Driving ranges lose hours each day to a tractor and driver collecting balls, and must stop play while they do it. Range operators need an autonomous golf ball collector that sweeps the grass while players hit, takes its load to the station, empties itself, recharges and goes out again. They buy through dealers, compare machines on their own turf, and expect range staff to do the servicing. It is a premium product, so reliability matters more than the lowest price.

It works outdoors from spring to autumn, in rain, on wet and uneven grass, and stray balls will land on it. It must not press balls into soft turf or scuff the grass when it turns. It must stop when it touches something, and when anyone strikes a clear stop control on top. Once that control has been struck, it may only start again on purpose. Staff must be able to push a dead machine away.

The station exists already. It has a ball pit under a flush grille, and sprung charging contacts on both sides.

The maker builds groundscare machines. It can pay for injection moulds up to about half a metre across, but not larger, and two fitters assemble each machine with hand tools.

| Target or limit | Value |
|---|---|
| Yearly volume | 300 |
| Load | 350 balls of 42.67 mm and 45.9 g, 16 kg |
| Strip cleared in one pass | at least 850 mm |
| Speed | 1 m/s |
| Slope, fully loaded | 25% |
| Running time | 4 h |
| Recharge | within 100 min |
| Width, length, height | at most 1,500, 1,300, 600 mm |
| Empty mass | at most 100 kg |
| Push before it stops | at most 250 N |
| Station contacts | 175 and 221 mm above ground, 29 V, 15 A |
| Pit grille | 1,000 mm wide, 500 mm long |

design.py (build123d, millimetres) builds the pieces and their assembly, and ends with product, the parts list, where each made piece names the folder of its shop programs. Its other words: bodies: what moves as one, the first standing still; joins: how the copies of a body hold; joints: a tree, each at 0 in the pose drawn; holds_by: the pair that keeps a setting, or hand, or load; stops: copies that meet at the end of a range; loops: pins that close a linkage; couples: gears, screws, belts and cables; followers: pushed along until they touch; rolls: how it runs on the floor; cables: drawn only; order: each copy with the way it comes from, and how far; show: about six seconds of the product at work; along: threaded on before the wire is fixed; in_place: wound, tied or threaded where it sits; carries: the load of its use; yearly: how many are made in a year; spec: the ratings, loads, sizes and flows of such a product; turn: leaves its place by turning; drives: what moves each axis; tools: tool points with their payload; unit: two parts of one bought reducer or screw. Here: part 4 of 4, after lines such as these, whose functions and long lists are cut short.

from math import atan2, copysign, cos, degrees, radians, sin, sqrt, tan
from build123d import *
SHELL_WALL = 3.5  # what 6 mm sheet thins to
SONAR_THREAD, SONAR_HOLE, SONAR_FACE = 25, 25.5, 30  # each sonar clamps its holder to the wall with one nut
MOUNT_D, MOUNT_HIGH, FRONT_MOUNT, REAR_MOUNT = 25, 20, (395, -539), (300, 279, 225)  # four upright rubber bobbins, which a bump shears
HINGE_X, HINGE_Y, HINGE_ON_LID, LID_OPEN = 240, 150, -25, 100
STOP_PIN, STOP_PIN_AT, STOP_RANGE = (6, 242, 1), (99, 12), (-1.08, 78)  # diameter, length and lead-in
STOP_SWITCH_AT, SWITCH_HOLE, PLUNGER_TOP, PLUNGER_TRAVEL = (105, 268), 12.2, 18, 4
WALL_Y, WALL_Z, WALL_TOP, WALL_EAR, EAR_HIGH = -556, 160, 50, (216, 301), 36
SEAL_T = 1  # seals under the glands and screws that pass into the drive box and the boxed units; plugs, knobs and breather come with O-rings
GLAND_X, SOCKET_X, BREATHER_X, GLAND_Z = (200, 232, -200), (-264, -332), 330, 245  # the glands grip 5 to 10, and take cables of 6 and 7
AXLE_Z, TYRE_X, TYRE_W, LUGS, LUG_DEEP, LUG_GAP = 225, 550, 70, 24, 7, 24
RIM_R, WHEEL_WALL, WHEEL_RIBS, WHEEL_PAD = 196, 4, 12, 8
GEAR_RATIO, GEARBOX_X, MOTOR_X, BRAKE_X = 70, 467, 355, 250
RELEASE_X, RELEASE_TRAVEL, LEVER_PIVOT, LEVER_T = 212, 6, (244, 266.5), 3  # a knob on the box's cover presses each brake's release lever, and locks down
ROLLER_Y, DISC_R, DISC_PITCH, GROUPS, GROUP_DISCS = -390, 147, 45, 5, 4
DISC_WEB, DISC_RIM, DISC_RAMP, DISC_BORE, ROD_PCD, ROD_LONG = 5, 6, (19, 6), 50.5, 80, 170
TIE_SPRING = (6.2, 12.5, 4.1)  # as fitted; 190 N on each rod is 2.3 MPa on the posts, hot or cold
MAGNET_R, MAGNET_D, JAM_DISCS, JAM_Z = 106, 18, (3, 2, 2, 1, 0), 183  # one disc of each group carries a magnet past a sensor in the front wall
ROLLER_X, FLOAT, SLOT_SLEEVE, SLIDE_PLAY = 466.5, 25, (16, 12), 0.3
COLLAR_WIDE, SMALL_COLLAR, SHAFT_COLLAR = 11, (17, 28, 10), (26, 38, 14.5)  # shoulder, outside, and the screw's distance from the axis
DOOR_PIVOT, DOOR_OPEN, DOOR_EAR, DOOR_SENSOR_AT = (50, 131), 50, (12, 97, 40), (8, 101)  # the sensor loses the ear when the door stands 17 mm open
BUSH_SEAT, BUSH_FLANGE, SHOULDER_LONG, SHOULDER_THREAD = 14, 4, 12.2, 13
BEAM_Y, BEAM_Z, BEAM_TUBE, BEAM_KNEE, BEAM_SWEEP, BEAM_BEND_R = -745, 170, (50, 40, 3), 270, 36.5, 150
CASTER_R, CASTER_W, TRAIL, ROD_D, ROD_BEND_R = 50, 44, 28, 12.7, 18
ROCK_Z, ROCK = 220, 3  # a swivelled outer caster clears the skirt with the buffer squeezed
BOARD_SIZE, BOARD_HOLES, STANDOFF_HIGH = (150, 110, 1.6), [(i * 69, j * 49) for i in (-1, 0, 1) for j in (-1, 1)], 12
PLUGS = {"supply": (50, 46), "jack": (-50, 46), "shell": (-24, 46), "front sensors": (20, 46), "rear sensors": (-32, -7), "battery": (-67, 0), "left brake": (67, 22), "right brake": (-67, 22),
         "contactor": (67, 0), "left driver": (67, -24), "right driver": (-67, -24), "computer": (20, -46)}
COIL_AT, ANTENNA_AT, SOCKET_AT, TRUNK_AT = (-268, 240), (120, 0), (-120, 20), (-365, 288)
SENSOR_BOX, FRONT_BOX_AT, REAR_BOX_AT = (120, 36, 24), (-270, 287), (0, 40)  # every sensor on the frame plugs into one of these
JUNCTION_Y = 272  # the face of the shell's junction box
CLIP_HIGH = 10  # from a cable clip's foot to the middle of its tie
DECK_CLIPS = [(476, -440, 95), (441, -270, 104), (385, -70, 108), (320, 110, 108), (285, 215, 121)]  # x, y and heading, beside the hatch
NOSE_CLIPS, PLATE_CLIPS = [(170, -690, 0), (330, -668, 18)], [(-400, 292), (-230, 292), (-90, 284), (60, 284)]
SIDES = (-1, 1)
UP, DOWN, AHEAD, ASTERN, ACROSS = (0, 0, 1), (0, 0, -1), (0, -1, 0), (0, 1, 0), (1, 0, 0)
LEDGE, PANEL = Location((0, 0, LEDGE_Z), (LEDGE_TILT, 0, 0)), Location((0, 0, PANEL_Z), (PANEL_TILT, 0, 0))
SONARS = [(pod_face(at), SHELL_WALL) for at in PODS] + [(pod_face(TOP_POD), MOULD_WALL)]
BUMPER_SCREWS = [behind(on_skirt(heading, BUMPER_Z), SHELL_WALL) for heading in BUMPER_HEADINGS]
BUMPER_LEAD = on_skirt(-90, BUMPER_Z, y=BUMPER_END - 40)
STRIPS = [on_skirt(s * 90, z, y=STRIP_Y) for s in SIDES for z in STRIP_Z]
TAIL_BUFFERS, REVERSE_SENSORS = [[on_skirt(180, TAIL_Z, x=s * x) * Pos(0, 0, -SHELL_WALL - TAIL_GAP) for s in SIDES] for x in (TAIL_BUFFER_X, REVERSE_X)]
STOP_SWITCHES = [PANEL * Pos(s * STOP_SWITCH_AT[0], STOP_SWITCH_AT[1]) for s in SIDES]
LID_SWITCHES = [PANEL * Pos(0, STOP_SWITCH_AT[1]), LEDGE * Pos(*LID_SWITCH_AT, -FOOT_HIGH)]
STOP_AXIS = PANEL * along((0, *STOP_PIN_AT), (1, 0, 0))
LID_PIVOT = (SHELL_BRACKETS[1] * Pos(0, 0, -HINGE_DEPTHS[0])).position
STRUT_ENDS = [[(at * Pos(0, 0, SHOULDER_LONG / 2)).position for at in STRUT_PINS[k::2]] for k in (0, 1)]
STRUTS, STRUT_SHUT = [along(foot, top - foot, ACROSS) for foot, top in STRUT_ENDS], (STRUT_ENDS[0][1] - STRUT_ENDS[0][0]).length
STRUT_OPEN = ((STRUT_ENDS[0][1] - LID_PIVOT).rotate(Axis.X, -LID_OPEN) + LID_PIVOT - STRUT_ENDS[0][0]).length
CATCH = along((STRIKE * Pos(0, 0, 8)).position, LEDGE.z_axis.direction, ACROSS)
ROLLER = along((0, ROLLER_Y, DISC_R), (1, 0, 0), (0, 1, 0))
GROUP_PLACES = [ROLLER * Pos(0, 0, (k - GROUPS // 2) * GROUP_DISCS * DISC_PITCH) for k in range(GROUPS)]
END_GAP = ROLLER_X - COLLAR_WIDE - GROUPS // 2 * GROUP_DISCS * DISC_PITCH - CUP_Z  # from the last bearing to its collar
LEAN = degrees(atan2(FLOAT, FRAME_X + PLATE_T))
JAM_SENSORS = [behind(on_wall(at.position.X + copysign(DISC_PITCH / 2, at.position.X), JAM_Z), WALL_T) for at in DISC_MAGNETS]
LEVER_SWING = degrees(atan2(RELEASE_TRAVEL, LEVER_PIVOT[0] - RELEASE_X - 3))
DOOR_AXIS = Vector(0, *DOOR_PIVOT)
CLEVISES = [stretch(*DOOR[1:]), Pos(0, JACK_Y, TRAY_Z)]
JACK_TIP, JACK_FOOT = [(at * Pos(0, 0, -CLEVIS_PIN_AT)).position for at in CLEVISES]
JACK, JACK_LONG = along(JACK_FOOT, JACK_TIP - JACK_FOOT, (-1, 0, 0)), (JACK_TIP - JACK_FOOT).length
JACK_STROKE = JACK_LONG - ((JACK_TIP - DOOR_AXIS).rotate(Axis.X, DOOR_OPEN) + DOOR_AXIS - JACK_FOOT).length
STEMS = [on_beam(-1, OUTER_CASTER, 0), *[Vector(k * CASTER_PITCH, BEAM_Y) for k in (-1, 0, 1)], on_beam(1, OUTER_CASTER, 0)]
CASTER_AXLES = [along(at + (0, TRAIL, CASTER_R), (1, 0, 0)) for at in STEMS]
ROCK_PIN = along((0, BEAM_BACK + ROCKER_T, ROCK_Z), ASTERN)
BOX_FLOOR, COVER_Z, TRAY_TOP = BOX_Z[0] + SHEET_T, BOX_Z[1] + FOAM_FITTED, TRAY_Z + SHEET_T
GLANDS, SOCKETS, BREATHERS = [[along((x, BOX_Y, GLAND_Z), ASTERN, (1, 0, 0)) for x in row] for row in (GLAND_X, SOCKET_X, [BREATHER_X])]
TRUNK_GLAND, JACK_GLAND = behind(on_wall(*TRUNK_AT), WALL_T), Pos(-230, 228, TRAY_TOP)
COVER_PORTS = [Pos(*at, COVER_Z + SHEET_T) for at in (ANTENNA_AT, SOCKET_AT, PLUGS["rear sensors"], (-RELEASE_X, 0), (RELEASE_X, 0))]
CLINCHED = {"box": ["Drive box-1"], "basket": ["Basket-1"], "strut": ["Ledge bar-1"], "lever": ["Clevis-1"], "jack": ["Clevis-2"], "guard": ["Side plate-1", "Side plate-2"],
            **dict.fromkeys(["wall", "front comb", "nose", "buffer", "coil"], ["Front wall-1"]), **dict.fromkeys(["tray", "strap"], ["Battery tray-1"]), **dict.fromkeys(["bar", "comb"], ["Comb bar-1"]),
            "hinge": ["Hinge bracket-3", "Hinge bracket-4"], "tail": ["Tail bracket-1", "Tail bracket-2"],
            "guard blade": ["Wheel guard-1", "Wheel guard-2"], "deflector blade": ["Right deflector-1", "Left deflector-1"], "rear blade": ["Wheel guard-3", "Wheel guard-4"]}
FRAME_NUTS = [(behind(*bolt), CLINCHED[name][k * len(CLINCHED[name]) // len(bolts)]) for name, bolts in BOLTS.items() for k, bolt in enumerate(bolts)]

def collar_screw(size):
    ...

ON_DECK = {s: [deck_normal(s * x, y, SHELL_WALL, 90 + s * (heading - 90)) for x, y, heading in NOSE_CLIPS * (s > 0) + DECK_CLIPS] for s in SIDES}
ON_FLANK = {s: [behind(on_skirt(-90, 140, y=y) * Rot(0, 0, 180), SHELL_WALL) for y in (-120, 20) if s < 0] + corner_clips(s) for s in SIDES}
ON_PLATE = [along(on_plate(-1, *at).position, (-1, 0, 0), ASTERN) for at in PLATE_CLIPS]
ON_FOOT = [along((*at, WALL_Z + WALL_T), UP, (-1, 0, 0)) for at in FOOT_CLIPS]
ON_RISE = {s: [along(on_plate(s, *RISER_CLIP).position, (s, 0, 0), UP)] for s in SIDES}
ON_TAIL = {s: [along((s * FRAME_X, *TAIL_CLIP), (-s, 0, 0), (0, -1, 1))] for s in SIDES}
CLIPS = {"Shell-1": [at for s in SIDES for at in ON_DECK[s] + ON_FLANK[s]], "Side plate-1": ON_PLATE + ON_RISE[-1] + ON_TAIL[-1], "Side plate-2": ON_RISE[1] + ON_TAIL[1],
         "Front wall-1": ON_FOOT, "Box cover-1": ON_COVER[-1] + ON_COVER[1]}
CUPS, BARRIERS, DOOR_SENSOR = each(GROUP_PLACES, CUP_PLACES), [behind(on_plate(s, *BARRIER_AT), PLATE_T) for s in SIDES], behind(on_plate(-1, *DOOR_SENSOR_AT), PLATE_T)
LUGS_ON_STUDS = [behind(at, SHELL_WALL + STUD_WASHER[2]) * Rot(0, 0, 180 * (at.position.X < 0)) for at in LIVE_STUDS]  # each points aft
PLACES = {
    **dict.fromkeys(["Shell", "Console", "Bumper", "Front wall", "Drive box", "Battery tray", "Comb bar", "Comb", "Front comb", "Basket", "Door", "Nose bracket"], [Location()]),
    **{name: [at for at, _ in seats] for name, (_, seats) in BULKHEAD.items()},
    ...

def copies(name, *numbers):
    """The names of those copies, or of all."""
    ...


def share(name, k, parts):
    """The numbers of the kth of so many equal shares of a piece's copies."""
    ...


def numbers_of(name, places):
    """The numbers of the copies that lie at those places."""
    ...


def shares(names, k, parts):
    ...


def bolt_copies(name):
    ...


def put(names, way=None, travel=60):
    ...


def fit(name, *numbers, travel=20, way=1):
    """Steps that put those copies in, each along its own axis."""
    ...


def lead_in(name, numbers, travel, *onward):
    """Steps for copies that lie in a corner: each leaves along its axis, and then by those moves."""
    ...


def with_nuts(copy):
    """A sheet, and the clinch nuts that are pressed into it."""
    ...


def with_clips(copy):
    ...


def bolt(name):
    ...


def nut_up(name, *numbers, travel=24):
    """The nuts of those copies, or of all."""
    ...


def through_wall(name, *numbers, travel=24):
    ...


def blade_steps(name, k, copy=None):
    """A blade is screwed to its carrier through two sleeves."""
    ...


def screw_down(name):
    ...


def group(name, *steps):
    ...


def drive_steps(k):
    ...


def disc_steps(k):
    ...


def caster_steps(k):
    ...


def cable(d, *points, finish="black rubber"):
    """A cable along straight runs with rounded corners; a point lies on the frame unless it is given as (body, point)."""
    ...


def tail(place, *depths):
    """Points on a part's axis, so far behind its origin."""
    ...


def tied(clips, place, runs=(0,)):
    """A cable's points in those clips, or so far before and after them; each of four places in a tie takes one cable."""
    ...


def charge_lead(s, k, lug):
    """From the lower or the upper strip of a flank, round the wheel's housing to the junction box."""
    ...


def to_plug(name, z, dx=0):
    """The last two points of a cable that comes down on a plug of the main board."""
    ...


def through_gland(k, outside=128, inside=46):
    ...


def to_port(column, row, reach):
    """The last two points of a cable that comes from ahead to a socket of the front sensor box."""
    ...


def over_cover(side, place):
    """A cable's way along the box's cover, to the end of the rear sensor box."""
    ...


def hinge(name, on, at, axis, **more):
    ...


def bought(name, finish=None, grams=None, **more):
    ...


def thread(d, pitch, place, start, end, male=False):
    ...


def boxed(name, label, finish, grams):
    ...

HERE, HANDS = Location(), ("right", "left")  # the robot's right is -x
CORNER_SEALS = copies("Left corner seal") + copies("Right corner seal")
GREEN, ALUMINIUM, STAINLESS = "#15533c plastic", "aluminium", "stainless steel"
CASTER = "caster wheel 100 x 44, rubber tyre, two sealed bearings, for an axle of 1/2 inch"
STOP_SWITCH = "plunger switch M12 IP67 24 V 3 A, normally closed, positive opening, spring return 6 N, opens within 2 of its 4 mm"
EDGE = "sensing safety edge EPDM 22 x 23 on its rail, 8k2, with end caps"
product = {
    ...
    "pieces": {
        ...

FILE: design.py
        "Wave spring": bought(f"multi-turn wave spring 20.6 x 26, 40 free, 120 N at {END_GAP:g}", STAINLESS, 8),
        "Tie spring": bought(f"stack of six disc springs 6.2 x 12.5 x 0.5, 5.1 free, 190 N at {TIE_SPRING[2]}", STAINLESS, 2),
        "Stud sleeve": bought(f"spacer 5.3 x 8 x {SHELL_WALL}", STAINLESS, 0.8), "Stud washer": bought("wide washer DIN 9021 5.3 x 15 x 1.2", STAINLESS, 1.5), "Lug": bought("ring lug M5 for 4 mm2, tinned copper", "zinc steel", 3),
        "Blade sleeve": bought("spacer 6.4 x 10 x 9", STAINLESS, 3), "Wheel sleeve": bought(f"knurled compression limiter 6.6 x 10 x {WHEEL_WALL}", STAINLESS, 1.4),
        **dict.fromkeys(["Wheel washer", "Wide washer"], bought("wide washer DIN 9021 6.4 x 18 x 1.6", STAINLESS, 2.8)),
        "Lifting eye": bought("lifting eye DIN 580 M8, 140 kg", STAINLESS, 55, threads=[thread(8, 1.25, HERE, 0, -13, True)]),
        "Caster tyre": bought(CASTER, "dark grey rubber", 190, material="rubber"), "Caster hub": bought(CASTER, "light grey plastic", 90), "Caster race": bought(CASTER, STAINLESS, 50),
        "Battery": bought("sealed battery pack IP67, LiFePO4 25.6 V 24 Ah, 48 cells 26650, with protection board, thermistor, switched charge port and signal socket", "yellow plastic", 6100),
        "Motor driver": boxed("Motor driver", "brushless motor driver 24 V 30 A with Hall inputs", "black paint", 260),
        "Contactor": boxed("Contactor", "contactor 24 V 80 A with a mirror contact, coil 12 W, holds at half voltage", "black plastic", 180),
        "Minus bar": boxed("Minus bar", "bus bar 100 A, five studs, insulated base", "black plastic", 60),
        "Computer": boxed("Computer", "computer module 5 V 4 W with modem, satellite receiver, inertial sensor and wire receiver", "dark grey paint", 240),
        "Fuse holder": boxed("Fuse holder", "fuse holder IP67 with screw cap and fuse 40 A 32 V", "black plastic", 60),
        "Main switch": boxed("Main switch", "battery switch IP67 32 V 100 A", "red plastic", 150),
        "Junction box": boxed("Junction box", "junction box IP67 with keyed sockets and a 20 A charge fuse", "black plastic", 220),
        "Front sensor box": boxed("Front sensor box", "passive sensor distributor IP67, eight keyed M8 sockets, two of them screened", "black plastic", 130),
        "Rear sensor box": boxed("Rear sensor box", "passive sensor distributor IP67, eight keyed M8 sockets", "black plastic", 130),
        "Keypad": bought("keypad with display and wired start key IP67 5 V 0.5 W, self-adhesive gasket", "dark grey plastic", 160),
        "Stop switch": bought(STOP_SWITCH, "black plastic", 14, threads=[thread(12, 1, HERE, 0, -22, True)]), "Stop plunger": bought(STOP_SWITCH, STAINLESS, 4),
        "Sonar": bought("flanged ultrasonic sensor M25x1.5 IP67 5 V 0.1 W", "black plastic", 25, threads=[thread(SONAR_THREAD, 1.5, HERE, 2, -22, True)]),
        "Sonar nut": bought("lock nut M25x1.5, polyamide", "black plastic", 3, threads=[thread(SONAR_THREAD, 1.5, HERE, 0, 6)]),
        "Gland nut": bought("lock nut M16x1.5, polyamide", "black plastic", 1.5, threads=[thread(16, 1.5, HERE, 0, 5)]),
        "Bumper": bought(EDGE, "black rubber", 1000, threads=[thread(5, 0.8, at, -SHELL_WALL, -16) for at in BUMPER_SCREWS]), "Bumper cap": bought(EDGE, "white plastic", 6),
        "Antenna": bought("satellite and mobile antenna IP67, M16 stud", "white plastic", 110, threads=[thread(16, 1.5, HERE, 0, -14, True)]),
        "Shell plug": bought("keyed circular plug and socket IP67, 2 x 20 A and 14 signals", "black plastic", 45, threads=[thread(16, 1.5, HERE, 0, -14, True)]),
        "Signal plug": bought("keyed M12 plug and panel socket IP67, M16 thread, with a lead to the board", "black plastic", 30, threads=[thread(16, 1.5, HERE, 0, -12, True)]),
        "Breather": bought("membrane breather plug M16x1.5 IP68", "black plastic", 5, threads=[thread(16, 1.5, HERE, 0, -10, True)]),
        "Wire coil": bought("potted boundary wire sensing coil", "black plastic", 320),
        "Light barrier": bought("infrared light barrier M12 IP67 24 V 0.3 W, NPN, sender or receiver", "black plastic", 12, threads=[thread(12, 1, HERE, 0, -18, True)]),
        "Jam sensor": bought("magnetic sensor M12 IP67 24 V 0.2 W, NPN, 60 mm", "black plastic", 18, threads=[thread(12, 1, HERE, 0, -24, True)]),
        "Disc magnet": bought(f"snap-in target magnet {MAGNET_D} x {DISC_WEB}, encapsulated in polyamide", "black plastic", 7),
        **{name: bought(label, "black plastic", 15, threads=[thread(12, 1, HERE, 0, -18, True)]) for name, label in {
            "Door sensor": "inductive sensor M12 IP67 24 V 0.2 W, NPN, 4 mm on any metal", "Reverse sensor": "inductive sensor M12 IP67 24 V 0.2 W, NPN, 6 mm",
            "Lid switch": "magnetic safety switch M12 IP67 24 V 0.5 A, closed within 15 mm of its magnet"}.items()},
        "Ball counter": bought("self-adhesive piezo impact sensor strip 24 V 0.1 W, with 5 V pulse output", "black plastic", 25),
        "Rubber mount": bought("rubber mount 25 x 20, 40 Shore A, M6 stud and M6 socket", "black rubber", 28, threads=[thread(6, 1, HERE, 0, -14, True), thread(6, 1, HERE, MOUNT_HIGH, MOUNT_HIGH - 10)]),
        "Buffer": bought("rubber buffer 25 x 15, M6 stud", "black rubber", 18, threads=[thread(6, 1, HERE, 0, -14, True)]),
        "Nose buffer": bought("rubber buffer 30 x 35, M6 socket", "black rubber", 40, threads=[thread(6, 1, HERE, 0, 12)]),
        **dict.fromkeys(["Left corner seal", "Right corner seal"], bought("polyurethane sealant", "grey rubber", 10, material="rubber")),
        "Unit seal": bought("bonded seal M4, NBR lip in a stainless ring", "black rubber", 0.2), "Box seal": bought("bonded seal M6, NBR lip in a stainless ring", "black rubber", 0.3),
        "Lip seal": bought("shaft seal 32 x 52 x 7", "black rubber", 14, material="rubber NBR"),
        **{name: bought(f"slit clamping collar {bore} x {size[1]} x {COLLAR_WIDE} with a bearing shoulder", STAINLESS, grams, threads=[thread(4, 0.7, collar_screw(size), -3.5, -12)])
           for name, bore, size, grams in (("Stem collar", 12, SMALL_COLLAR, 36), ("Axle collar", ROD_D, SMALL_COLLAR, 36), ("Shaft collar", 20, SHAFT_COLLAR, 62))},
        "Gearbox key": bought("parallel key DIN 6885 A 6x6x25", "steel", 7), "Hub key": bought("parallel key DIN 6885 A 8x7x28", "steel", 11),
        "Shoulder screw": bought("shoulder screw ISO 7379 10x12 M8", STAINLESS, 22, threads=[thread(8, 1.25, HERE, 0, -SHOULDER_THREAD, True)]),
        "Clevis pin": bought("clevis pin 8 x 48 with head, grooved for an E-clip", STAINLESS, 22),
        "End washer": bought("thick washer 8.4 x 32 x 4", STAINLESS, 23),
        **{f"{name} bearing {half}": bought(f"BEARING {number}") for name, number in (("Drive", 6005), ("Roller", 6004), ("Swivel", 6001)) for half in ("inner", "outer")},
        # Screws without a nylon-insert nut go in with thread lock; it is not drawn
        **{name: bought(size, STAINLESS) for name, size in {
            "Frame screw": "ISO7380 M6x16", "Long screw": "ISO7380 M6x25", "Mount screw": "ISO7380 M6x12", "M5 screw": "ISO7380 M5x12", "Unit screw": "ISO7380 M4x10", "Board screw": "ISO7045 M3x8", "Console screw": "TAPPING 4.2x13",
            "Gearbox screw": "ISO4762 M6x30", "Motor screw": "ISO4762 M5x16", "Brake screw": "ISO4762 M4x35", "End screw": "ISO4762 M8x20", "Roller screw": "ISO4762 M8x30", "Wheel screw": "ISO4762 M6x16",
            "Collar screw": "ISO4762 M4x10", "Rocker screw": "ISO4762 M6x80", "Deflector screw": "ISO4762 M6x60", "Buffer screw": "ISO4762 M6x60", "Tie rod": f"ROD M6x{ROD_LONG}", "E clip": "DIN6799 6",
            "Frame nut": "CLINCH M6", "Mount nut": "ISO7040 M6", "Tie nut": "ISO7040 M6", "Beam nut": "ISO7040 M6", "Pivot nut": "ISO4032 M8", "Eye nut": "ISO4032 M8", "Stud nut": "ISO7040 M5",
            "Switch nut": "ISO4035 M12x1", "Catch nut": "ISO4035 M6", "Clinch nut": "CLINCH M5", "Standoff": f"STANDOFF M3x{STANDOFF_HIGH}", "Stud": "STUD M5x20"}.items()},
        "Gland seal": bought(f"sealing washer for a gland M16, NBR, 1.2 thick, squeezed to {SEAL_T}", "black rubber", 0.2),
        "Gland": bought("GLAND M16"), "Lid magnet": bought("MAGNET 12x3"), "Lid foot": bought("FOOT 10x3"), "Strap pip": bought("FOOT 10x3"),
    },
    "bodies": {
        "frame": ["Drive box-1"],
        **{f"{hand} wheel": shares(["Gearbox output", "Drive shaft", "Drive bearing inner", "Bearing spacer", "Seal sleeve", "Gearbox key", "Hub key", "Wheel hub", "Wheel centre", "Tyre", "Wheel sleeve", "Wheel washer", "Wheel screw"], k, 2)
           + [f"End washer-{k + 1}", f"End screw-{k + 1}"] for k, hand in enumerate(HANDS)},
        **{f"{hand} rotor": shares(["Gearbox sun", "Motor rotor", "Brake disc"], k, 2) for k, hand in enumerate(HANDS)},
        **{f"{hand} release": [f"Release knob-{k + 1}"] for k, hand in enumerate(HANDS)}, **{f"{hand} lever": [f"Brake lever-{k + 1}"] for k, hand in enumerate(HANDS)},
        "roller float": shares(["Roller shaft", "Stop sleeve", "Slide bush", "Roller screw", "Shaft collar", "Roller spacer", "End spacer", "Wave spring", "Roller bearing inner"], 0, 1)
                        + copies("End washer", 5, 6) + copies("Collar screw", 21, 22),
        **{f"discs {k + 1}": shares(["Disc", "Disc magnet", "Bearing cup", "Roller bearing outer", "Tie rod", "Tie spring", "Tie nut"], k, GROUPS) for k in range(GROUPS)},
        "caster beam": shares(["Caster beam", "Rocker plate", "Beam pin", "Rocker screw", "Rocker sleeve", "Deflector screw", "Deflector sleeve", "Beam nut", "Left deflector", "Right deflector", "Deflector blade",
                               "Yaw stop", "Nose buffer", "Buffer screw", "Swivel housing", "Swivel bearing outer"], 0, 1)
                       + copies("End washer", 3, 4) + copies("End screw", 3, 4) + bolt_copies("deflector blade") + copies("Blade sleeve", 5, 6, 7, 8) + copies("Wide washer", 9, 10, 11, 12),
        **{f"swivel {k + 1}": shares(["Caster arm", "Swivel bearing inner", "Swivel spacer", "Caster race", "Stem collar", "Axle collar"], k, len(STEMS))
           + [copy for pair in (k, k + len(STEMS)) for copy in shares(["Collar screw"], pair, 2 * len(STEMS))] for k in range(len(STEMS))},
        **{f"caster {k + 1}": shares(["Caster tyre", "Caster hub"], k, len(STEMS)) for k in range(len(STEMS))},
        "door": ["Door-1", "Clevis-1", "Clevis pin-1", "E clip-1", *copies("Pivot bush", 1, 2), *bolt_copies("lever")],
        "jack swing": ["Jack-1"], "jack": ["Jack rod-1"],
        "service lid": ["Service lid-1", "Strike-1", "Lid magnet-2", *copies("Hinge bracket", 3, 4, 5, 6), *copies("Hinge arm"), *copies("Pivot bush", 3, 4), *bolt_copies("hinge"),
                        *copies("Shoulder screw", 7, 8), *copies("Pivot nut", 7, 8)],
        **{f"strut swing {n}": [f"Gas strut-{n}"] for n in (1, 2)}, **{f"strut {n}": [f"Strut rod-{n}"] for n in (1, 2)},
        "stop lid": ["Stop lid-1", "Lid magnet-1"],
        **{f"plunger {n}": [f"Stop plunger-{n}"] for n in (1, 2)},
    },
    "joins": [
        *[[copy, "Drive box-1", "press"] for copy in copies("Clinch nut") + copies("Standoff")],
        *[[copy, host, "press"] for copy, (_, host) in zip(copies("Frame nut"), FRAME_NUTS)],
        *[[stud, f"Charge strip-{k // 2 + 1}", "press"] for k, stud in enumerate(copies("Stud"))],
        *[[f"Hinge bracket-{n}", "Shell-1" if n < 3 else "Service lid-1", "glue"] for n in range(1, 7)],  # structural acrylic adhesive
        ["Strike-1", "Service lid-1", "glue"], *[[strike, "Shell-1", "glue"] for strike in copies("Strike", 2, 3)], ["Lid magnet-1", "Stop lid-1", "glue"], ["Lid magnet-2", "Service lid-1", "glue"],
        *[[clip, host, "glue"] for host, clips in CLIPS.items() for clip in copies("Cable clip", *numbers_of("Cable clip", clips))], ["Box gasket-1", "Box cover-1", "glue"],
        *[[bead, "Drive box-1", "glue"] for bead in CORNER_SEALS],
        ["Ledge bar-1", "Shell-1", "glue"], *[[foot, "Ledge bar-1", "glue"] for foot in copies("Lid foot")],
        ["Keypad-1", "Console-1", "glue"], ["Stop pin-1", "Console-1", "press"], ["Ball counter-1", "Comb-1", "glue"], *[[pad, "Battery strap-1", "glue"] for pad in copies("Battery pad") + copies("Strap pip")],
        *[[bush, eye, "press"] for bush, eye in zip(copies("Pivot bush"), ["Door-1", "Door-1", *copies("Hinge arm")])],
        *[[f"Slide bush-{n}", f"Stop sleeve-{n}", "press"] for n in (1, 2)], ["Beam bush-1", "Nose bracket-1", "press"], ["Beam bush-2", "Front wall-1", "press"],
        *[[f"Tyre-{n}", f"Wheel centre-{n}", "glue"] for n in (1, 2)], *[[sleeve, f"Wheel centre-{k // 6 + 1}", "press"] for k, sleeve in enumerate(copies("Wheel sleeve"))],
        *[[f"Lip seal-{n}", f"Bearing housing-{n}", "press"] for n in (1, 2)],
        *[[f"Drive bearing outer-{k + 1}", f"Bearing housing-{k // 2 + 1}", "press"] for k in range(4)], *[[f"Drive bearing inner-{2 * n - 1}", f"Drive shaft-{n}", "press"] for n in (1, 2)],
        *[[f"Disc magnet-{k + 1}", f"Disc-{k * GROUP_DISCS + n + 1}", "snap"] for k, n in enumerate(JAM_DISCS)],
        *[[f"Roller bearing outer-{n}", f"Bearing cup-{n}", "press"] for n in range(1, 2 * GROUPS + 1)],
        # Retaining compound; under the sleeves it also keeps water from passing the lip seal
        *[[housing, "Caster beam-1", "glue"] for housing in copies("Swivel housing")], ["Beam pin-1", "Rocker plate-1", "glue"],
        *[[copy, f"Drive shaft-{n}", "glue"] for n in (1, 2) for copy in (f"Seal sleeve-{n}", f"Drive bearing inner-{2 * n}")],
        *[[ring_copy, f"Swivel housing-{k // 2 + 1}", "press"] for k, ring_copy in enumerate(copies("Swivel bearing outer"))],
        *[[collar, f"Caster arm-{k // 2 + 1}", "clamp"] for kind in ("Stem", "Axle") for k, collar in enumerate(copies(f"{kind} collar"))],
        *[[collar, "Roller shaft-1", "clamp"] for collar in copies("Shaft collar")],
    ],
    "joints": [
        *[hinge(f"{hand} wheel", "frame", (s * TYRE_X, 0, AXLE_Z), ACROSS) for s, hand in zip(SIDES, HANDS)],
        *[hinge(f"{hand} rotor", "frame", (s * MOTOR_X, 0, AXLE_Z), ACROSS) for s, hand in zip(SIDES, HANDS)],
        *[{"name": f"{hand} release", "type": "slide", "on": "frame", "moves": f"{hand} release", "at": list(at.position), "axis": list(DOWN), "range": [0, RELEASE_TRAVEL],
           "holds_by": [f"Release bush-{k + 1}", f"Release knob-{k + 1}"]} for k, (hand, at) in enumerate(zip(HANDS, COVER_PORTS[3:]))],
        *[hinge(f"{hand} lever", "frame", (s * LEVER_PIVOT[0], 0, LEVER_PIVOT[1]), (0, -s, 0), range=[0, LEVER_SWING]) for s, hand in zip(SIDES, HANDS)],
        {"name": "roller float", "type": "turn-slide", "on": "frame", "moves": "roller float", "at": list(ROLLER.position), "axis": list(UP), "about": list(ASTERN),
         "range": {"slide": [-FLOAT, FLOAT], "turn": [-LEAN, LEAN]}, "holds_by": "load"},  # the turf carries it and moves it
        *[hinge(f"discs {k + 1}", "roller float", at.position, ACROSS) for k, at in enumerate(GROUP_PLACES)],
        hinge("caster beam", "frame", ROCK_PIN.position, ASTERN, range=[-ROCK, ROCK], holds_by="load"),  # likewise
        *[hinge(f"swivel {k + 1}", "caster beam", at + (0, 0, BEAM_Z), UP) for k, at in enumerate(STEMS)],
        *[hinge(f"caster {k + 1}", f"swivel {k + 1}", at.position, ACROSS) for k, at in enumerate(CASTER_AXLES)],
        hinge("door", "frame", DOOR_AXIS, ACROSS, range=[0, DOOR_OPEN]),
        hinge("jack swing", "frame", JACK_FOOT, ACROSS),
        {"name": "jack", "type": "slide", "on": "jack swing", "moves": "jack", "at": list(JACK_TIP), "axis": list((JACK_FOOT - JACK_TIP).normalized()), "range": [0, JACK_STROKE]},
        hinge("service lid", "frame", (0, LID_PIVOT.Y, LID_PIVOT.Z), (-1, 0, 0), range=[0, LID_OPEN], holds_by=["Gas strut-1", "Strut rod-1"]),  # the struts hold it open, weight and magnet shut; it has no rest between
        *[hinge(f"strut swing {k + 1}", "frame", foot, ACROSS) for k, (foot, _) in enumerate(STRUT_ENDS)],
        *[{"name": f"strut {k + 1}", "type": "slide", "on": f"strut swing {k + 1}", "moves": f"strut {k + 1}", "at": list(top), "axis": list((top - foot).normalized()), "range": [0, STRUT_OPEN - STRUT_SHUT]}
          for k, (foot, top) in enumerate(STRUT_ENDS)],
        hinge("stop lid", "frame", STOP_AXIS.position, ACROSS, range=list(STOP_RANGE), holds_by="hand"),
        *[{"name": f"plunger {k + 1}", "type": "slide", "on": "frame", "moves": f"plunger {k + 1}", "at": list(at.position), "axis": list(at.z_axis.direction), "range": [-PLUNGER_TRAVEL, 0]} for k, at in enumerate(STOP_SWITCHES)],
    ],
    "loops": [{"between": ["jack", "door"], "at": list(JACK_TIP), "axis": list(ACROSS)},
              *[{"between": [f"strut {k + 1}", "service lid"], "at": list(top), "axis": list(ACROSS)} for k, (_, top) in enumerate(STRUT_ENDS)]],
    "couples": [{"follows": f"{hand} rotor", "drive": f"{hand} wheel", "ratio": GEAR_RATIO, "between": [f"Gearbox sun-{k + 1}", f"Gearbox output-{k + 1}"], "unit": True} for k, hand in enumerate(HANDS)],
    "followers": [{"joint": f"plunger {n}", "between": [f"Stop plunger-{n}", "Stop lid-1"], "toward": 1} for n in (1, 2)]
                 + [{"joint": f"{hand} lever", "between": [f"Brake lever-{k + 1}", f"Release knob-{k + 1}"], "toward": -1} for k, hand in enumerate(HANDS)],
    "stops": [*[{"joint": f"roller float.{way}", "at": s * end, "between": ["Slide bush-1", "Side plate-1"]} for way, end in (("slide", FLOAT), ("turn", LEAN)) for s in SIDES],
              *[{"joint": f"{hand} release", "at": end, "between": [f"Release knob-{k + 1}", f"Release bush-{k + 1}"]} for k, hand in enumerate(HANDS) for end in (0, RELEASE_TRAVEL)],
              *[{"joint": "caster beam", "at": -s * ROCK, "between": ["Caster beam-1", f"Buffer-{k + 1}"]} for k, s in enumerate(SIDES)],
              {"joint": "service lid", "at": 0, "between": ["Service lid-1", "Lid foot-1"]}, {"joint": "service lid", "at": LID_OPEN, "between": ["Strut rod-1", "Gas strut-1"]},
              *[{"joint": "stop lid", "at": end, "between": ["Stop lid-1", "Console-1"]} for end in STOP_RANGE]],
    # Wheels: 0.8 N m x 70 x 0.88, twice that at the peak; 3000 rpm / 70 is 1.0 m/s on the 450 tyre
    "drives": [*[{"joint": f"{hand} wheel", "by": [f"Motor stator-{k + 1}", f"Motor rotor-{k + 1}"], "rated": 49, "peak": 98, "speed": 257, "brake": True} for k, hand in enumerate(HANDS)],
               {"joint": "jack", "by": ["Jack-1", "Jack rod-1"], "rated": 500, "peak": 600, "speed": 15, "brake": True}],  # the jack has no brake: its screw locks itself
    "tools": [{"on": "Basket-1", "at": [0, -100, 125], "payload_kg": 16}],
    "carries": [{"on": ["Basket-1", "Door-1"], "newtons": 160}],
    "rolls": {"along": list(AHEAD), "wheels": [*[[f"{hand} wheel", f"Tyre-{k + 1}"] for k, hand in enumerate(HANDS)], *[[f"caster {k + 1}", f"Caster tyre-{k + 1}"] for k in range(len(STEMS))],
                                               *[[f"discs {k + 1}", f"Disc-{k * GROUP_DISCS + 1}"] for k in range(GROUPS)]]},
    # Supply rails
    #   25.6 V, 40 A: battery - fuse - main switch - contactor's input stud; minus by the bus bar. 10 mm2 leads.
    #   25.6 V, 24 A peak each: contactor's output - the two motor drivers (4 mm2). Each driver feeds its motor's three phases by one cable, and reads its Hall sensors, the odometry, by a second.
    #   25.6 V, 5 A: contactor's input stud - main board, which switches both brakes and the contactor's coil (full voltage to pull in, half to hold) and the jack (H-bridge), and feeds the sensors on the frame.
    #   5 V, 2 A: converter on the main board - its controller, the computer, keypad and sonars. Diodes feed it from the battery or from the strips, so the station wakes a robot whose pack has shut off.
    #   Charge, 29 V, 15 A: strips on either flank - junction box - battery's charge port. The port is off, and the strips are dead, until the board senses the station on them;
    #     the battery's signal cable then switches it on, and carries the thermistor.
    # Stop: the two plunger switches under the red lid and the switches of both lids lie in series (junction box - shell plug) with a self-holding relay on the main board, which feeds the contactor's coil,
    #   both brakes and the jack's bridge. Pressing the red lid, lifting either lid or a hung controller drops it: all three drives are cut, and the brakes fall in.
    #   It stays off until the start key is pressed and the red lid is shut again. The bumper blocks forward drive by gates of its own, and lets the robot back off.
    # Sonars, bumper and keypad reach the board by junction box and shell plug; wire coil and five jam sensors by the front sensor box; ball counter, light barrier, door sensor
    #   and two reverse sensors by the rear one; each box has one keyed plug. The antenna goes to the computer.
    "cables": [
        # Battery to fuse, main switch, contactor and bus bar
        cable(7, (140, 220, 259), (140, 220, 296), (240, 236, 250), (240, 236, 189), finish="red rubber"),
        cable(7, (284, 236, 189), (284, 236, 250), (366, 206, 250), (366, 206, 207), finish="red rubber"),
        cable(7, (394, 190, 207), (394, 190, GLAND_Z), (330, 166, GLAND_Z), *through_gland(1, 160, 38), (180, 34, 230), (106, 30, 256), (106, 18, 216), finish="red rubber"),
        cable(7, (100, 220, 259), (100, 220, 292), (200, 215, 285), *through_gland(0, 160, 28), (130, 5, 268), (-106, 5, 268), (-106, 5, 188)),
        # Contactor and bus bar to the drivers and the board
        cable(5, (112, -18, 216), (112, -18, 240), (160, -40, 240), (160, -40, 198), finish="red rubber"),
        cable(5, (100, -18, 216), (100, -18, 254), (-160, -18, 254), (-160, -40, 225), (-160, -40, 198), finish="red rubber"),
        cable(5, (-106, -12, 188), (-106, -12, 230), (-150, 40, 230), (-150, 40, 198)),
        cable(5, (-106, -26, 188), (-106, -26, 236), (60, -30, 236), (146, -34, 230), (146, -40, 198)),
        cable(3, (96, 22, 216), (96, 22, 232), *to_plug("supply", 232, 2.5), finish="red rubber"),
        cable(3, (-106, 24, 188), (-106, 24, 222), *to_plug("supply", 222, -2.5)),
        cable(4, (86, 0, 206), *to_plug("contactor", 206)),
        # Motors, brakes, drivers and computer
        *[cable(7, (s * BRAKE_X, -11, 268), (s * 180, -12, 268), (s * 180, -40, 236), (s * 180, -40, 198)) for s in SIDES],
        *[cable(4, (s * BRAKE_X, 10, 268), (s * 188, 10, 268), (s * 194, -14, 230), (s * 194, -14, 198)) for s in SIDES],
        *[cable(4, (s * (BRAKE_X - 30), 12, 214), (s * 135, 34, 222), *to_plug(f"{hand} brake", 226)) for s, hand in zip(SIDES, HANDS)],
        *[cable(4, (s * 139, -42, 190), (s * 100, -42, 196), *to_plug(f"{hand} driver", 208)) for s, hand in zip(SIDES, HANDS)],
        cable(4, *to_plug("computer", 206)),
        cable(3, (*ANTENNA_AT, COVER_Z - 11), (120, 0, 258), (100, -55, 256), (65, -55, 256)),
        # Jack, and the battery's signals
        cable(6, ("jack swing", (JACK * Pos(62, 0, 43)).position), ("jack swing", (JACK * Pos(110, 0, 43)).position), *tail(JACK_GLAND, 53, -82), *through_gland(2, 140, 40), *to_plug("jack", GLAND_Z)),
        cable(6, (-140, 220, 259), (-140, 220, 284), (-200, 190, 276), *tail(SOCKETS[0], -80, -36)),

        cable(4, *tail(SOCKETS[0], 12, 30), (-232, 46, 224), (-200, 54, 208), (-100, 50, 206), *to_plug("battery", 210)),
        # Front sensor box
        cable(4, (COIL_AT[0], WALL_Y - 42, COIL_AT[1] + 25), *to_port(0, 1, 18)),
        cable(4, *tail(JAM_SENSORS[0], 24, 52), *to_port(-2, -1, 26)),
        *[cable(4, *tail(at, 24, 45), *tied([clip for clip in ON_FOOT if clip.position.X < at.position.X], place), (FRONT_BOX_AT[0] + 16 * column, WALL_Y - SENSOR_BOX[2] - reach, 132 + 20 * column), *to_port(column, row, reach))
          for at, place, column, row, reach in zip(JAM_SENSORS[1:], (0, 0, 3, 1), (3, 3, 2, 2), (-1, 1, 1, -1), (16, 26, 26, 16))],
        cable(6, *to_port(-3, 0, 36)[::-1], *tail(TRUNK_GLAND, 64, -52), (-440, -490, 318), (-486, -480, 318), *[(at * Pos(0, 0, CLIP_HIGH)).position for at in ON_PLATE], (-485, 160, 284), *tail(SOCKETS[1], -88, -36)),
        cable(4, *tail(SOCKETS[1], 12, 30), (-298, 44, 222), (-240, 61, 212), (-10, 61, 214), *to_plug("front sensors", 214)),
        # Rear sensor box
        *[cable(4, *tail(at, 18, 34), (s * 502, -92, 208), (s * 486, -78, 224), *tied(ON_RISE[s], 2 + s), (s * 497, -78, 278), (s * 494, -78, 316), (s * 420, 48, 302), *over_cover(s, 2 + s)) for s, at in zip(SIDES, BARRIERS)],
        cable(4, *tail(DOOR_SENSOR, 18, 34), (-502, -40, 130), (-485, -72, 190), *tied(ON_RISE[-1], 3), (-495, -70, 278), (-492, -68, 306), (-452, 52, 297), *over_cover(-1, 2)),
        cable(4, (PLACES["Ball counter"][0] * Pos(-300, 0, 2)).position, (-440, -275, 302), (-440, -150, 306), (-424, 52, 314), *over_cover(-1, 0)),
        *[cable(4, *tail(at, 18, 50), (s * 450, 215, 205), *tied(ON_TAIL[s], 0), (s * 457, 108, 274), (s * 450, 108, 304), (s * 420, 57, 301), *over_cover(s, 2 - s)) for s, at in zip(SIDES, REVERSE_SENSORS)],
        cable(6, (30, REAR_BOX_AT[1], COVER_Z + 27), (30, REAR_BOX_AT[1], 360), (*PLUGS["rear sensors"], 360), *tail(COVER_PORTS[2], -36)),
        cable(4, *tail(COVER_PORTS[2], 12), to_plug("rear sensors", 0)[1]),
        # The shell's harness
        cable(6, (*SOCKET_AT, COVER_Z - 11), (*SOCKET_AT, 250), *to_plug("shell", 240)),
        cable(9, (*SOCKET_AT, COVER_Z + 43), (*SOCKET_AT, 385), (-150, 150, 385), (-40, 200, 325), (-40, JUNCTION_Y + 4, 320)),
        cable(7, (0, JUNCTION_Y + 4, 312), (0, 235, 312), (-100, 220, 300), (-100, 220, 259)),
        *[cable(4, *tail(at, 32, 70), (s * 492, -570, 304), *tied(ON_DECK[s][-len(DECK_CLIPS):], 1), (s * 252, 252, 424), (s * 130, 292, 350), (s * 70, 292, 350)) for s, (at, _) in zip(SIDES, (SONARS[0], SONARS[2]))],
        cable(4, *tail(SONARS[1][0], 32, 60), *tied(ON_DECK[1][:len(NOSE_CLIPS)], 0), (486, -585, 310), *tied(ON_DECK[1][len(NOSE_CLIPS):], 3), (254, 256, 428), (130, 292, 338), (70, 292, 338)),
        cable(4, *tail(BUMPER_LEAD, -1, 34), *tied(ON_FLANK[-1][:2], 0), (-602, 140, 160), *tied(ON_FLANK[-1][2:3], 0, (-24, 24)), (-602, 262, 198), *tied(ON_FLANK[-1][3:4], 0, (-24, 24)),
              (-495, 261, 206), (-420, 263, 278), *tied(ON_FLANK[-1][4:], 0, (-24, 24)), (-200, 284, 326), (-130, 292, 338), (-70, 292, 338)),
        *[charge_lead(s, k, lug) for s in SIDES for k, lug in enumerate(at for at in LUGS_ON_STUDS if at.position.X * s > 0)],
        cable(4, *tail(SONARS[3][0], 32, 58), (0, 56, 450.5), (0, 130, 453), (0, 175, 455), (0, 204, 456), (0, 204, 400), (0, 235, 350), (0, JUNCTION_Y, 350)),
        cable(4, (0, 210, 466), (0, 210, 410), (20, 240, 350), (20, JUNCTION_Y, 350)),
        *[cable(3, (at * Pos(-s * 6, 0, -18)).position, (s * 50, 250, 458), (s * 8, 200, 458), (s * 8, 200, 405), (s * 42, 240, 350), (s * 42, JUNCTION_Y, 350)) for s, at in zip(SIDES, STOP_SWITCHES)],
        cable(3, (LID_SWITCHES[0] * Pos(-6, 0, -15)).position, (-26, 262, 466), (-30, 232, 459), (-7, 207, 459), (-7, 207, 405), (-20, 240, 350), (-20, JUNCTION_Y, 350)),
        cable(3, *tail(LID_SWITCHES[1], 18, 30), (120, -670, 320), *tied(ON_DECK[1][:len(NOSE_CLIPS)], 2), (490, -590, 316), *tied(ON_DECK[1][len(NOSE_CLIPS):], 2), (250, 252, 435), (130, 283, 344), (70, 283, 344)),
    ],
    "order": [
        *with_nuts("Drive box-1"), *fit("Clinch nut", *range(1, 15), travel=8), *lead_in("Clinch nut", [15], 6, (40, 0, 0), (0, 0, 60)), *lead_in("Clinch nut", [16], 6, (-40, 0, 0), (0, 0, 60)),
        *fit("Standoff", way=-1),
        *[step for n, s in enumerate(SIDES, 1) for step in group(f"side {n}", with_nuts(f"Side plate-{n}"), with_clips(f"Side plate-{n}")) + put(f"@side {n}", (s, 0, 0))],  # a jig holds the plates square
        *fit("Box seal"), *bolt("box"),
        {"put": CORNER_SEALS, "in_place": "poured"},  # laid with a gun, like the film between the box's ends, the plates and the gearboxes
        *drive_steps(0), *drive_steps(1),
        *fit("Gland seal", travel=6), *through_wall("Gland", 1, 2, 3, travel=10), *through_wall("Signal plug", 1, 2, travel=13), *through_wall("Breather", travel=11),
        *put("Main board-1", UP, 130), *fit("Board screw", travel=120),
        *[step for name in ("Motor driver", "Contactor", "Minus bar", "Computer") for step in put(copies(name), UP, 130) + screw_down(name)],
        *group("cover", put("Box cover-1"), put("Box gasket-1", DOWN), fit("Cover spacer", way=-1), through_wall("Antenna"), through_wall("Shell plug"), through_wall("Signal plug", 3),
               *[put([f"Release bush-{n}", f"Release knob-{n}"], UP, 30) for n in (1, 2)], nut_up("Release bush"), fit("Rear sensor box"), screw_down("Rear sensor box"), with_clips("Box cover-1")),
        *put("@cover", UP, 100), *fit("M5 screw", *range(len(BUMPER_SCREWS) + 1, len(PLACES["M5 screw"]) + 1)),
        *group("tray", with_nuts("Battery tray-1"), group("jack clevis", with_nuts("Clevis-2")), put("@jack clevis", DOWN), bolt("jack"), *[put(copies(name), UP) + screw_down(name) for name in ("Fuse holder", "Main switch")],
               fit("Rubber mount", 3, 4), fit("Buffer", 3, 4), fit("Mount nut", 3, 4, 7, 8, travel=12), through_wall("Reverse sensor", travel=20), through_wall("Gland", 5),
               *[group(f"tail {n}", with_nuts(f"Tail bracket-{n}")) + put(f"@tail {n}", UP) for n in (1, 2)], fit("Mount screw", 3, 4)),
        *put("@tray", ASTERN, 200), *bolt("tray"),
        *through_wall("Door sensor"), *group("basket", with_nuts("Basket-1")), *put("@basket", DOWN, 200), *bolt("basket"),
        *group("door", put("Door-1"), fit("Pivot bush", 1, 2, way=-1), group("door clevis", with_nuts("Clevis-1")), put("@door clevis", -CLEVISES[0].z_axis.direction), bolt("lever")),
        *put("@door", DOWN, 150), *lead_in("Shoulder screw", (1, 2), 30, (0, -200, 0), (0, 0, 300)), *fit("Pivot nut", 1, 2),
        *put(["Jack-1", "Jack rod-1"], DOWN, 120), *fit("Clevis pin", travel=55), *[step for n, at in enumerate(PLACES["E clip"], 1) for step in put(f"E clip-{n}", -at.x_axis.direction, 20)],
        *group("wall", with_nuts("Front wall-1"), fit("Beam bush", 2, way=-1), put("Nose bracket-1", AHEAD), bolt("nose"), fit("Beam bush", 1, way=-1), put(copies("Buffer bracket"), AHEAD), bolt("buffer"),
               fit("Buffer", 1, 2), fit("Mount nut", 5, 6), through_wall("Gland", 4), through_wall("Jam sensor", travel=26), with_clips("Front wall-1"), put("Wire coil-1", AHEAD), bolt("coil"),
               fit("Front sensor box"), screw_down("Front sensor box"), put("Front comb-1", DOWN), bolt("front comb"), fit("Rubber mount", 1, 2), fit("Mount nut", 1, 2)),
        *put("@wall", AHEAD, 140), *bolt("wall"),
        *group("beam", put("Caster beam-1"), put("Rocker plate-1", ASTERN), fit("Rocker sleeve", travel=55, way=-1), fit("Rocker screw", travel=85), fit("Beam nut", 1, 2, 3, 4), put("Beam pin-1", ASTERN),
               fit("Nose buffer"), fit("Buffer screw", travel=65), *[caster_steps(k) for k in range(len(STEMS))], [{"put": ["End washer-3"], "path": [[0, -3, 0], [0, 0, 50]]}], fit("End screw", 3, travel=25),
               *[group(f"deflector {k + 1}", with_nuts(carrier), blade_steps("deflector blade", k)) + put(f"@deflector {k + 1}", DOWN, 160) for k, carrier in enumerate(CLINCHED["deflector blade"])],
               fit("Deflector sleeve", travel=45, way=-1), put(copies("Yaw stop"), UP), fit("Deflector screw", travel=65), fit("Beam nut", 5, 6, 7, 8)),
        *put("@beam", AHEAD, 260), *[step for name in ("End washer", "End screw") for step in lead_in(name, [4], 80, (0, 0, 200))],
        *[step for n, s in enumerate(SIDES, 1) for step in group(f"slide {n}", put(f"Slide bush-{n}"), fit("Stop sleeve", n)) + put(f"@slide {n}", (-s, 0, 0), 20)],
        *group("roller", put("Roller shaft-1"), fit("Shaft collar", 1), fit("Collar screw", 21), put("End spacer-1", ACROSS, 940),
               *[disc_steps(k) + put(f"@discs {k + 1}", ACROSS, 940 - 180 * k) + put(spacer, ACROSS, 780 - 180 * k) for k, spacer in enumerate([*copies("Roller spacer"), "Wave spring-1"])],
               fit("Shaft collar", 2), fit("Collar screw", 22)),
        *put("@roller", DOWN, 300), *fit("End washer", 5, 6), *fit("Roller screw", travel=40),
        *group("comb", with_nuts("Comb bar-1"), through_wall("Lifting eye", travel=15), put("Comb-1", AHEAD), bolt("comb"), fit("Ball counter")), *put("@comb", UP, 220), *bolt("bar"),
        *through_wall("Light barrier", travel=22),
        *[step for k, s in enumerate(2 * SIDES) for step in group(f"guard {k + 1}", with_nuts(f"Wheel guard-{k + 1}")) + put(f"@guard {k + 1}", (s, 0, 0), 20)], *bolt("guard"),
        *blade_steps("guard blade", 0), *blade_steps("guard blade", 1), *blade_steps("rear blade", 0, "Guard blade-3"), *blade_steps("rear blade", 1, "Guard blade-4"),
        *put("Battery-1", UP, 150), *group("strap", put("Battery strap-1"), put("Battery pad-1", DOWN, 100), put(copies("Strap pip"), DOWN, 100)), *put("@strap", UP, 150), *bolt("strap"),
        *[step for k, s in enumerate(SIDES) for step in group(f"wheel {k + 1}", put(f"Wheel centre-{k + 1}"), fit("Wheel sleeve", *share("Wheel sleeve", k, 2), way=-1), fit("Tyre", k + 1, travel=80))
          + put(f"@wheel {k + 1}", (s, 0, 0), 120)],
        *fit("Wheel washer", travel=30), *fit("Wheel screw", travel=40),
        # The shell is fitted out on trestles, and is reached from below
        *group("shell", put("Shell-1"), with_clips("Shell-1"), fit("Strike", 2, 3),
               group("ledge", with_nuts("Ledge bar-1"), fit("Lid foot", way=-1), fit("Strut bracket"), bolt("strut"), through_wall("Lid switch", 2),
                     group("catch", put("Lid catch-1"), fit("Catch nut", 1, way=-1)), put("@catch", CATCH.z_axis.direction), fit("Catch nut", 2)),
               put("@ledge", DOWN, 260),
               *[group(f"sonar {n}", put(f"Sonar holder-{n}"), fit("Sonar", n, travel=40)) + put(f"@sonar {n}", PLACES["Sonar"][n - 1].z_axis.direction, 50) for n in (1, 2, 3)], fit("Sonar nut", 1, 2, 3, travel=32),
               put(copies("Bumper") + copies("Bumper cap"), AHEAD, 700), fit("M5 screw", *range(1, len(BUMPER_SCREWS) + 1)),  # the bumper comes straight and is bent round the nose
               *[group(f"strip {k + 1}", put(f"Charge strip-{k + 1}"), fit("Stud", 2 * k + 1, 2 * k + 2, way=-1)) + put(f"@strip {k + 1}", at.z_axis.direction, 25) for k, at in enumerate(STRIPS)],
               fit("Stud sleeve"), fit("Stud washer"), fit("Lug"), fit("Stud nut"), fit("Junction box"), screw_down("Junction box"),
               group("console", put("Console-1"), group("sonar 4", put("Sonar holder-4"), fit("Sonar", 4, travel=40)), put("@sonar 4", PLACES["Sonar"][3].z_axis.direction, 50),
                     [{"put": ["Sonar nut-4"], "path": [list(PLACES["Sonar nut"][3].z_axis.direction * 31), [0, 0, -90]]}], fit("Keypad"),
                     *[put([f"Stop switch-{n}", f"Stop plunger-{n}"], PANEL.z_axis.direction, 30) for n in (1, 2)], nut_up("Stop switch", travel=40), through_wall("Lid switch", 1, travel=40),
                     group("red lid", put("Stop lid-1"), fit("Lid magnet", 1)), put("@red lid", UP), put("Stop pin-1", ACROSS, 260)),
               put("@console", UP), fit("Console screw"),
               # Jigs that take the hatch's and the lid's outline hold all six brackets while they are bonded, so any lid fits any shell
               fit("Hinge bracket", 1, 2, way=-1),
               group("lid", put("Service lid-1"), fit("Strike", 1), fit("Lid magnet", 2), fit("Hinge bracket", 5, 6, way=-1),
                     *[group(f"lid bracket {n}", with_nuts(f"Hinge bracket-{n}")) + put(f"@lid bracket {n}", DOWN) for n in (3, 4)]),
               put("@lid", UP, 100),
               *[group(f"neck {n}", put(f"Hinge arm-{n}"), fit("Pivot bush", 2 + n, way=-1)) + put(f"@neck {n}", DOWN, 340) for n in (1, 2)], fit("Shoulder screw", 3, 4, travel=30), fit("Pivot nut", 3, 4), bolt("hinge"),
               # The struts come strapped at their shut length; the straps are cut when both eyes are pinned
               [{"put": [f"Gas strut-{n}", f"Strut rod-{n}"], "path": [[-s * 40, 0, 0], [0, 70, 0], [0, 0, -400]]} for n, s in enumerate(SIDES, 1)],
               *[lead_in(name, (5, 6), travel, (0, 70, 0), (0, 0, -400)) + lead_in(name, (7, 8), travel, (0, 0, -400)) for name, travel in (("Shoulder screw", 30), ("Pivot nut", 14))]),
        *put("@shell", UP, 420), *fit("Wide washer", 1, 2, 3, 4), *bolt("tail"),
        *fit("Mount screw", 1, 2, travel=20),  # with the service lid swung open
    ],
    "show": [{"move": {"roll": 1400}, "seconds": 2, "steady": True}, {"move": {"jack": JACK_STROKE}, "seconds": 1}, {"move": {"jack": 0}, "seconds": 0.8}, {"move": {"roll": 2100}, "seconds": 1, "steady": True},
             {"move": {"stop lid": 70}, "seconds": 0.6}, {"move": {"stop lid": 0}, "seconds": 0.4}, {"move": {"service lid": LID_OPEN}, "seconds": 1.2}, {"move": {"service lid": 0}, "seconds": 1}],
    "spec": {"size": [1344, 1178, 542], "grams": 90000, "volts": 25.6, "watts": 151, "run_hours": 4,
             "work": [{"drive": "jack", "by": "motor", "out": "door", "travel": DOOR_OPEN, "newtons": 9000, "rated": 500}]},  # N mm of a full load on the door
}
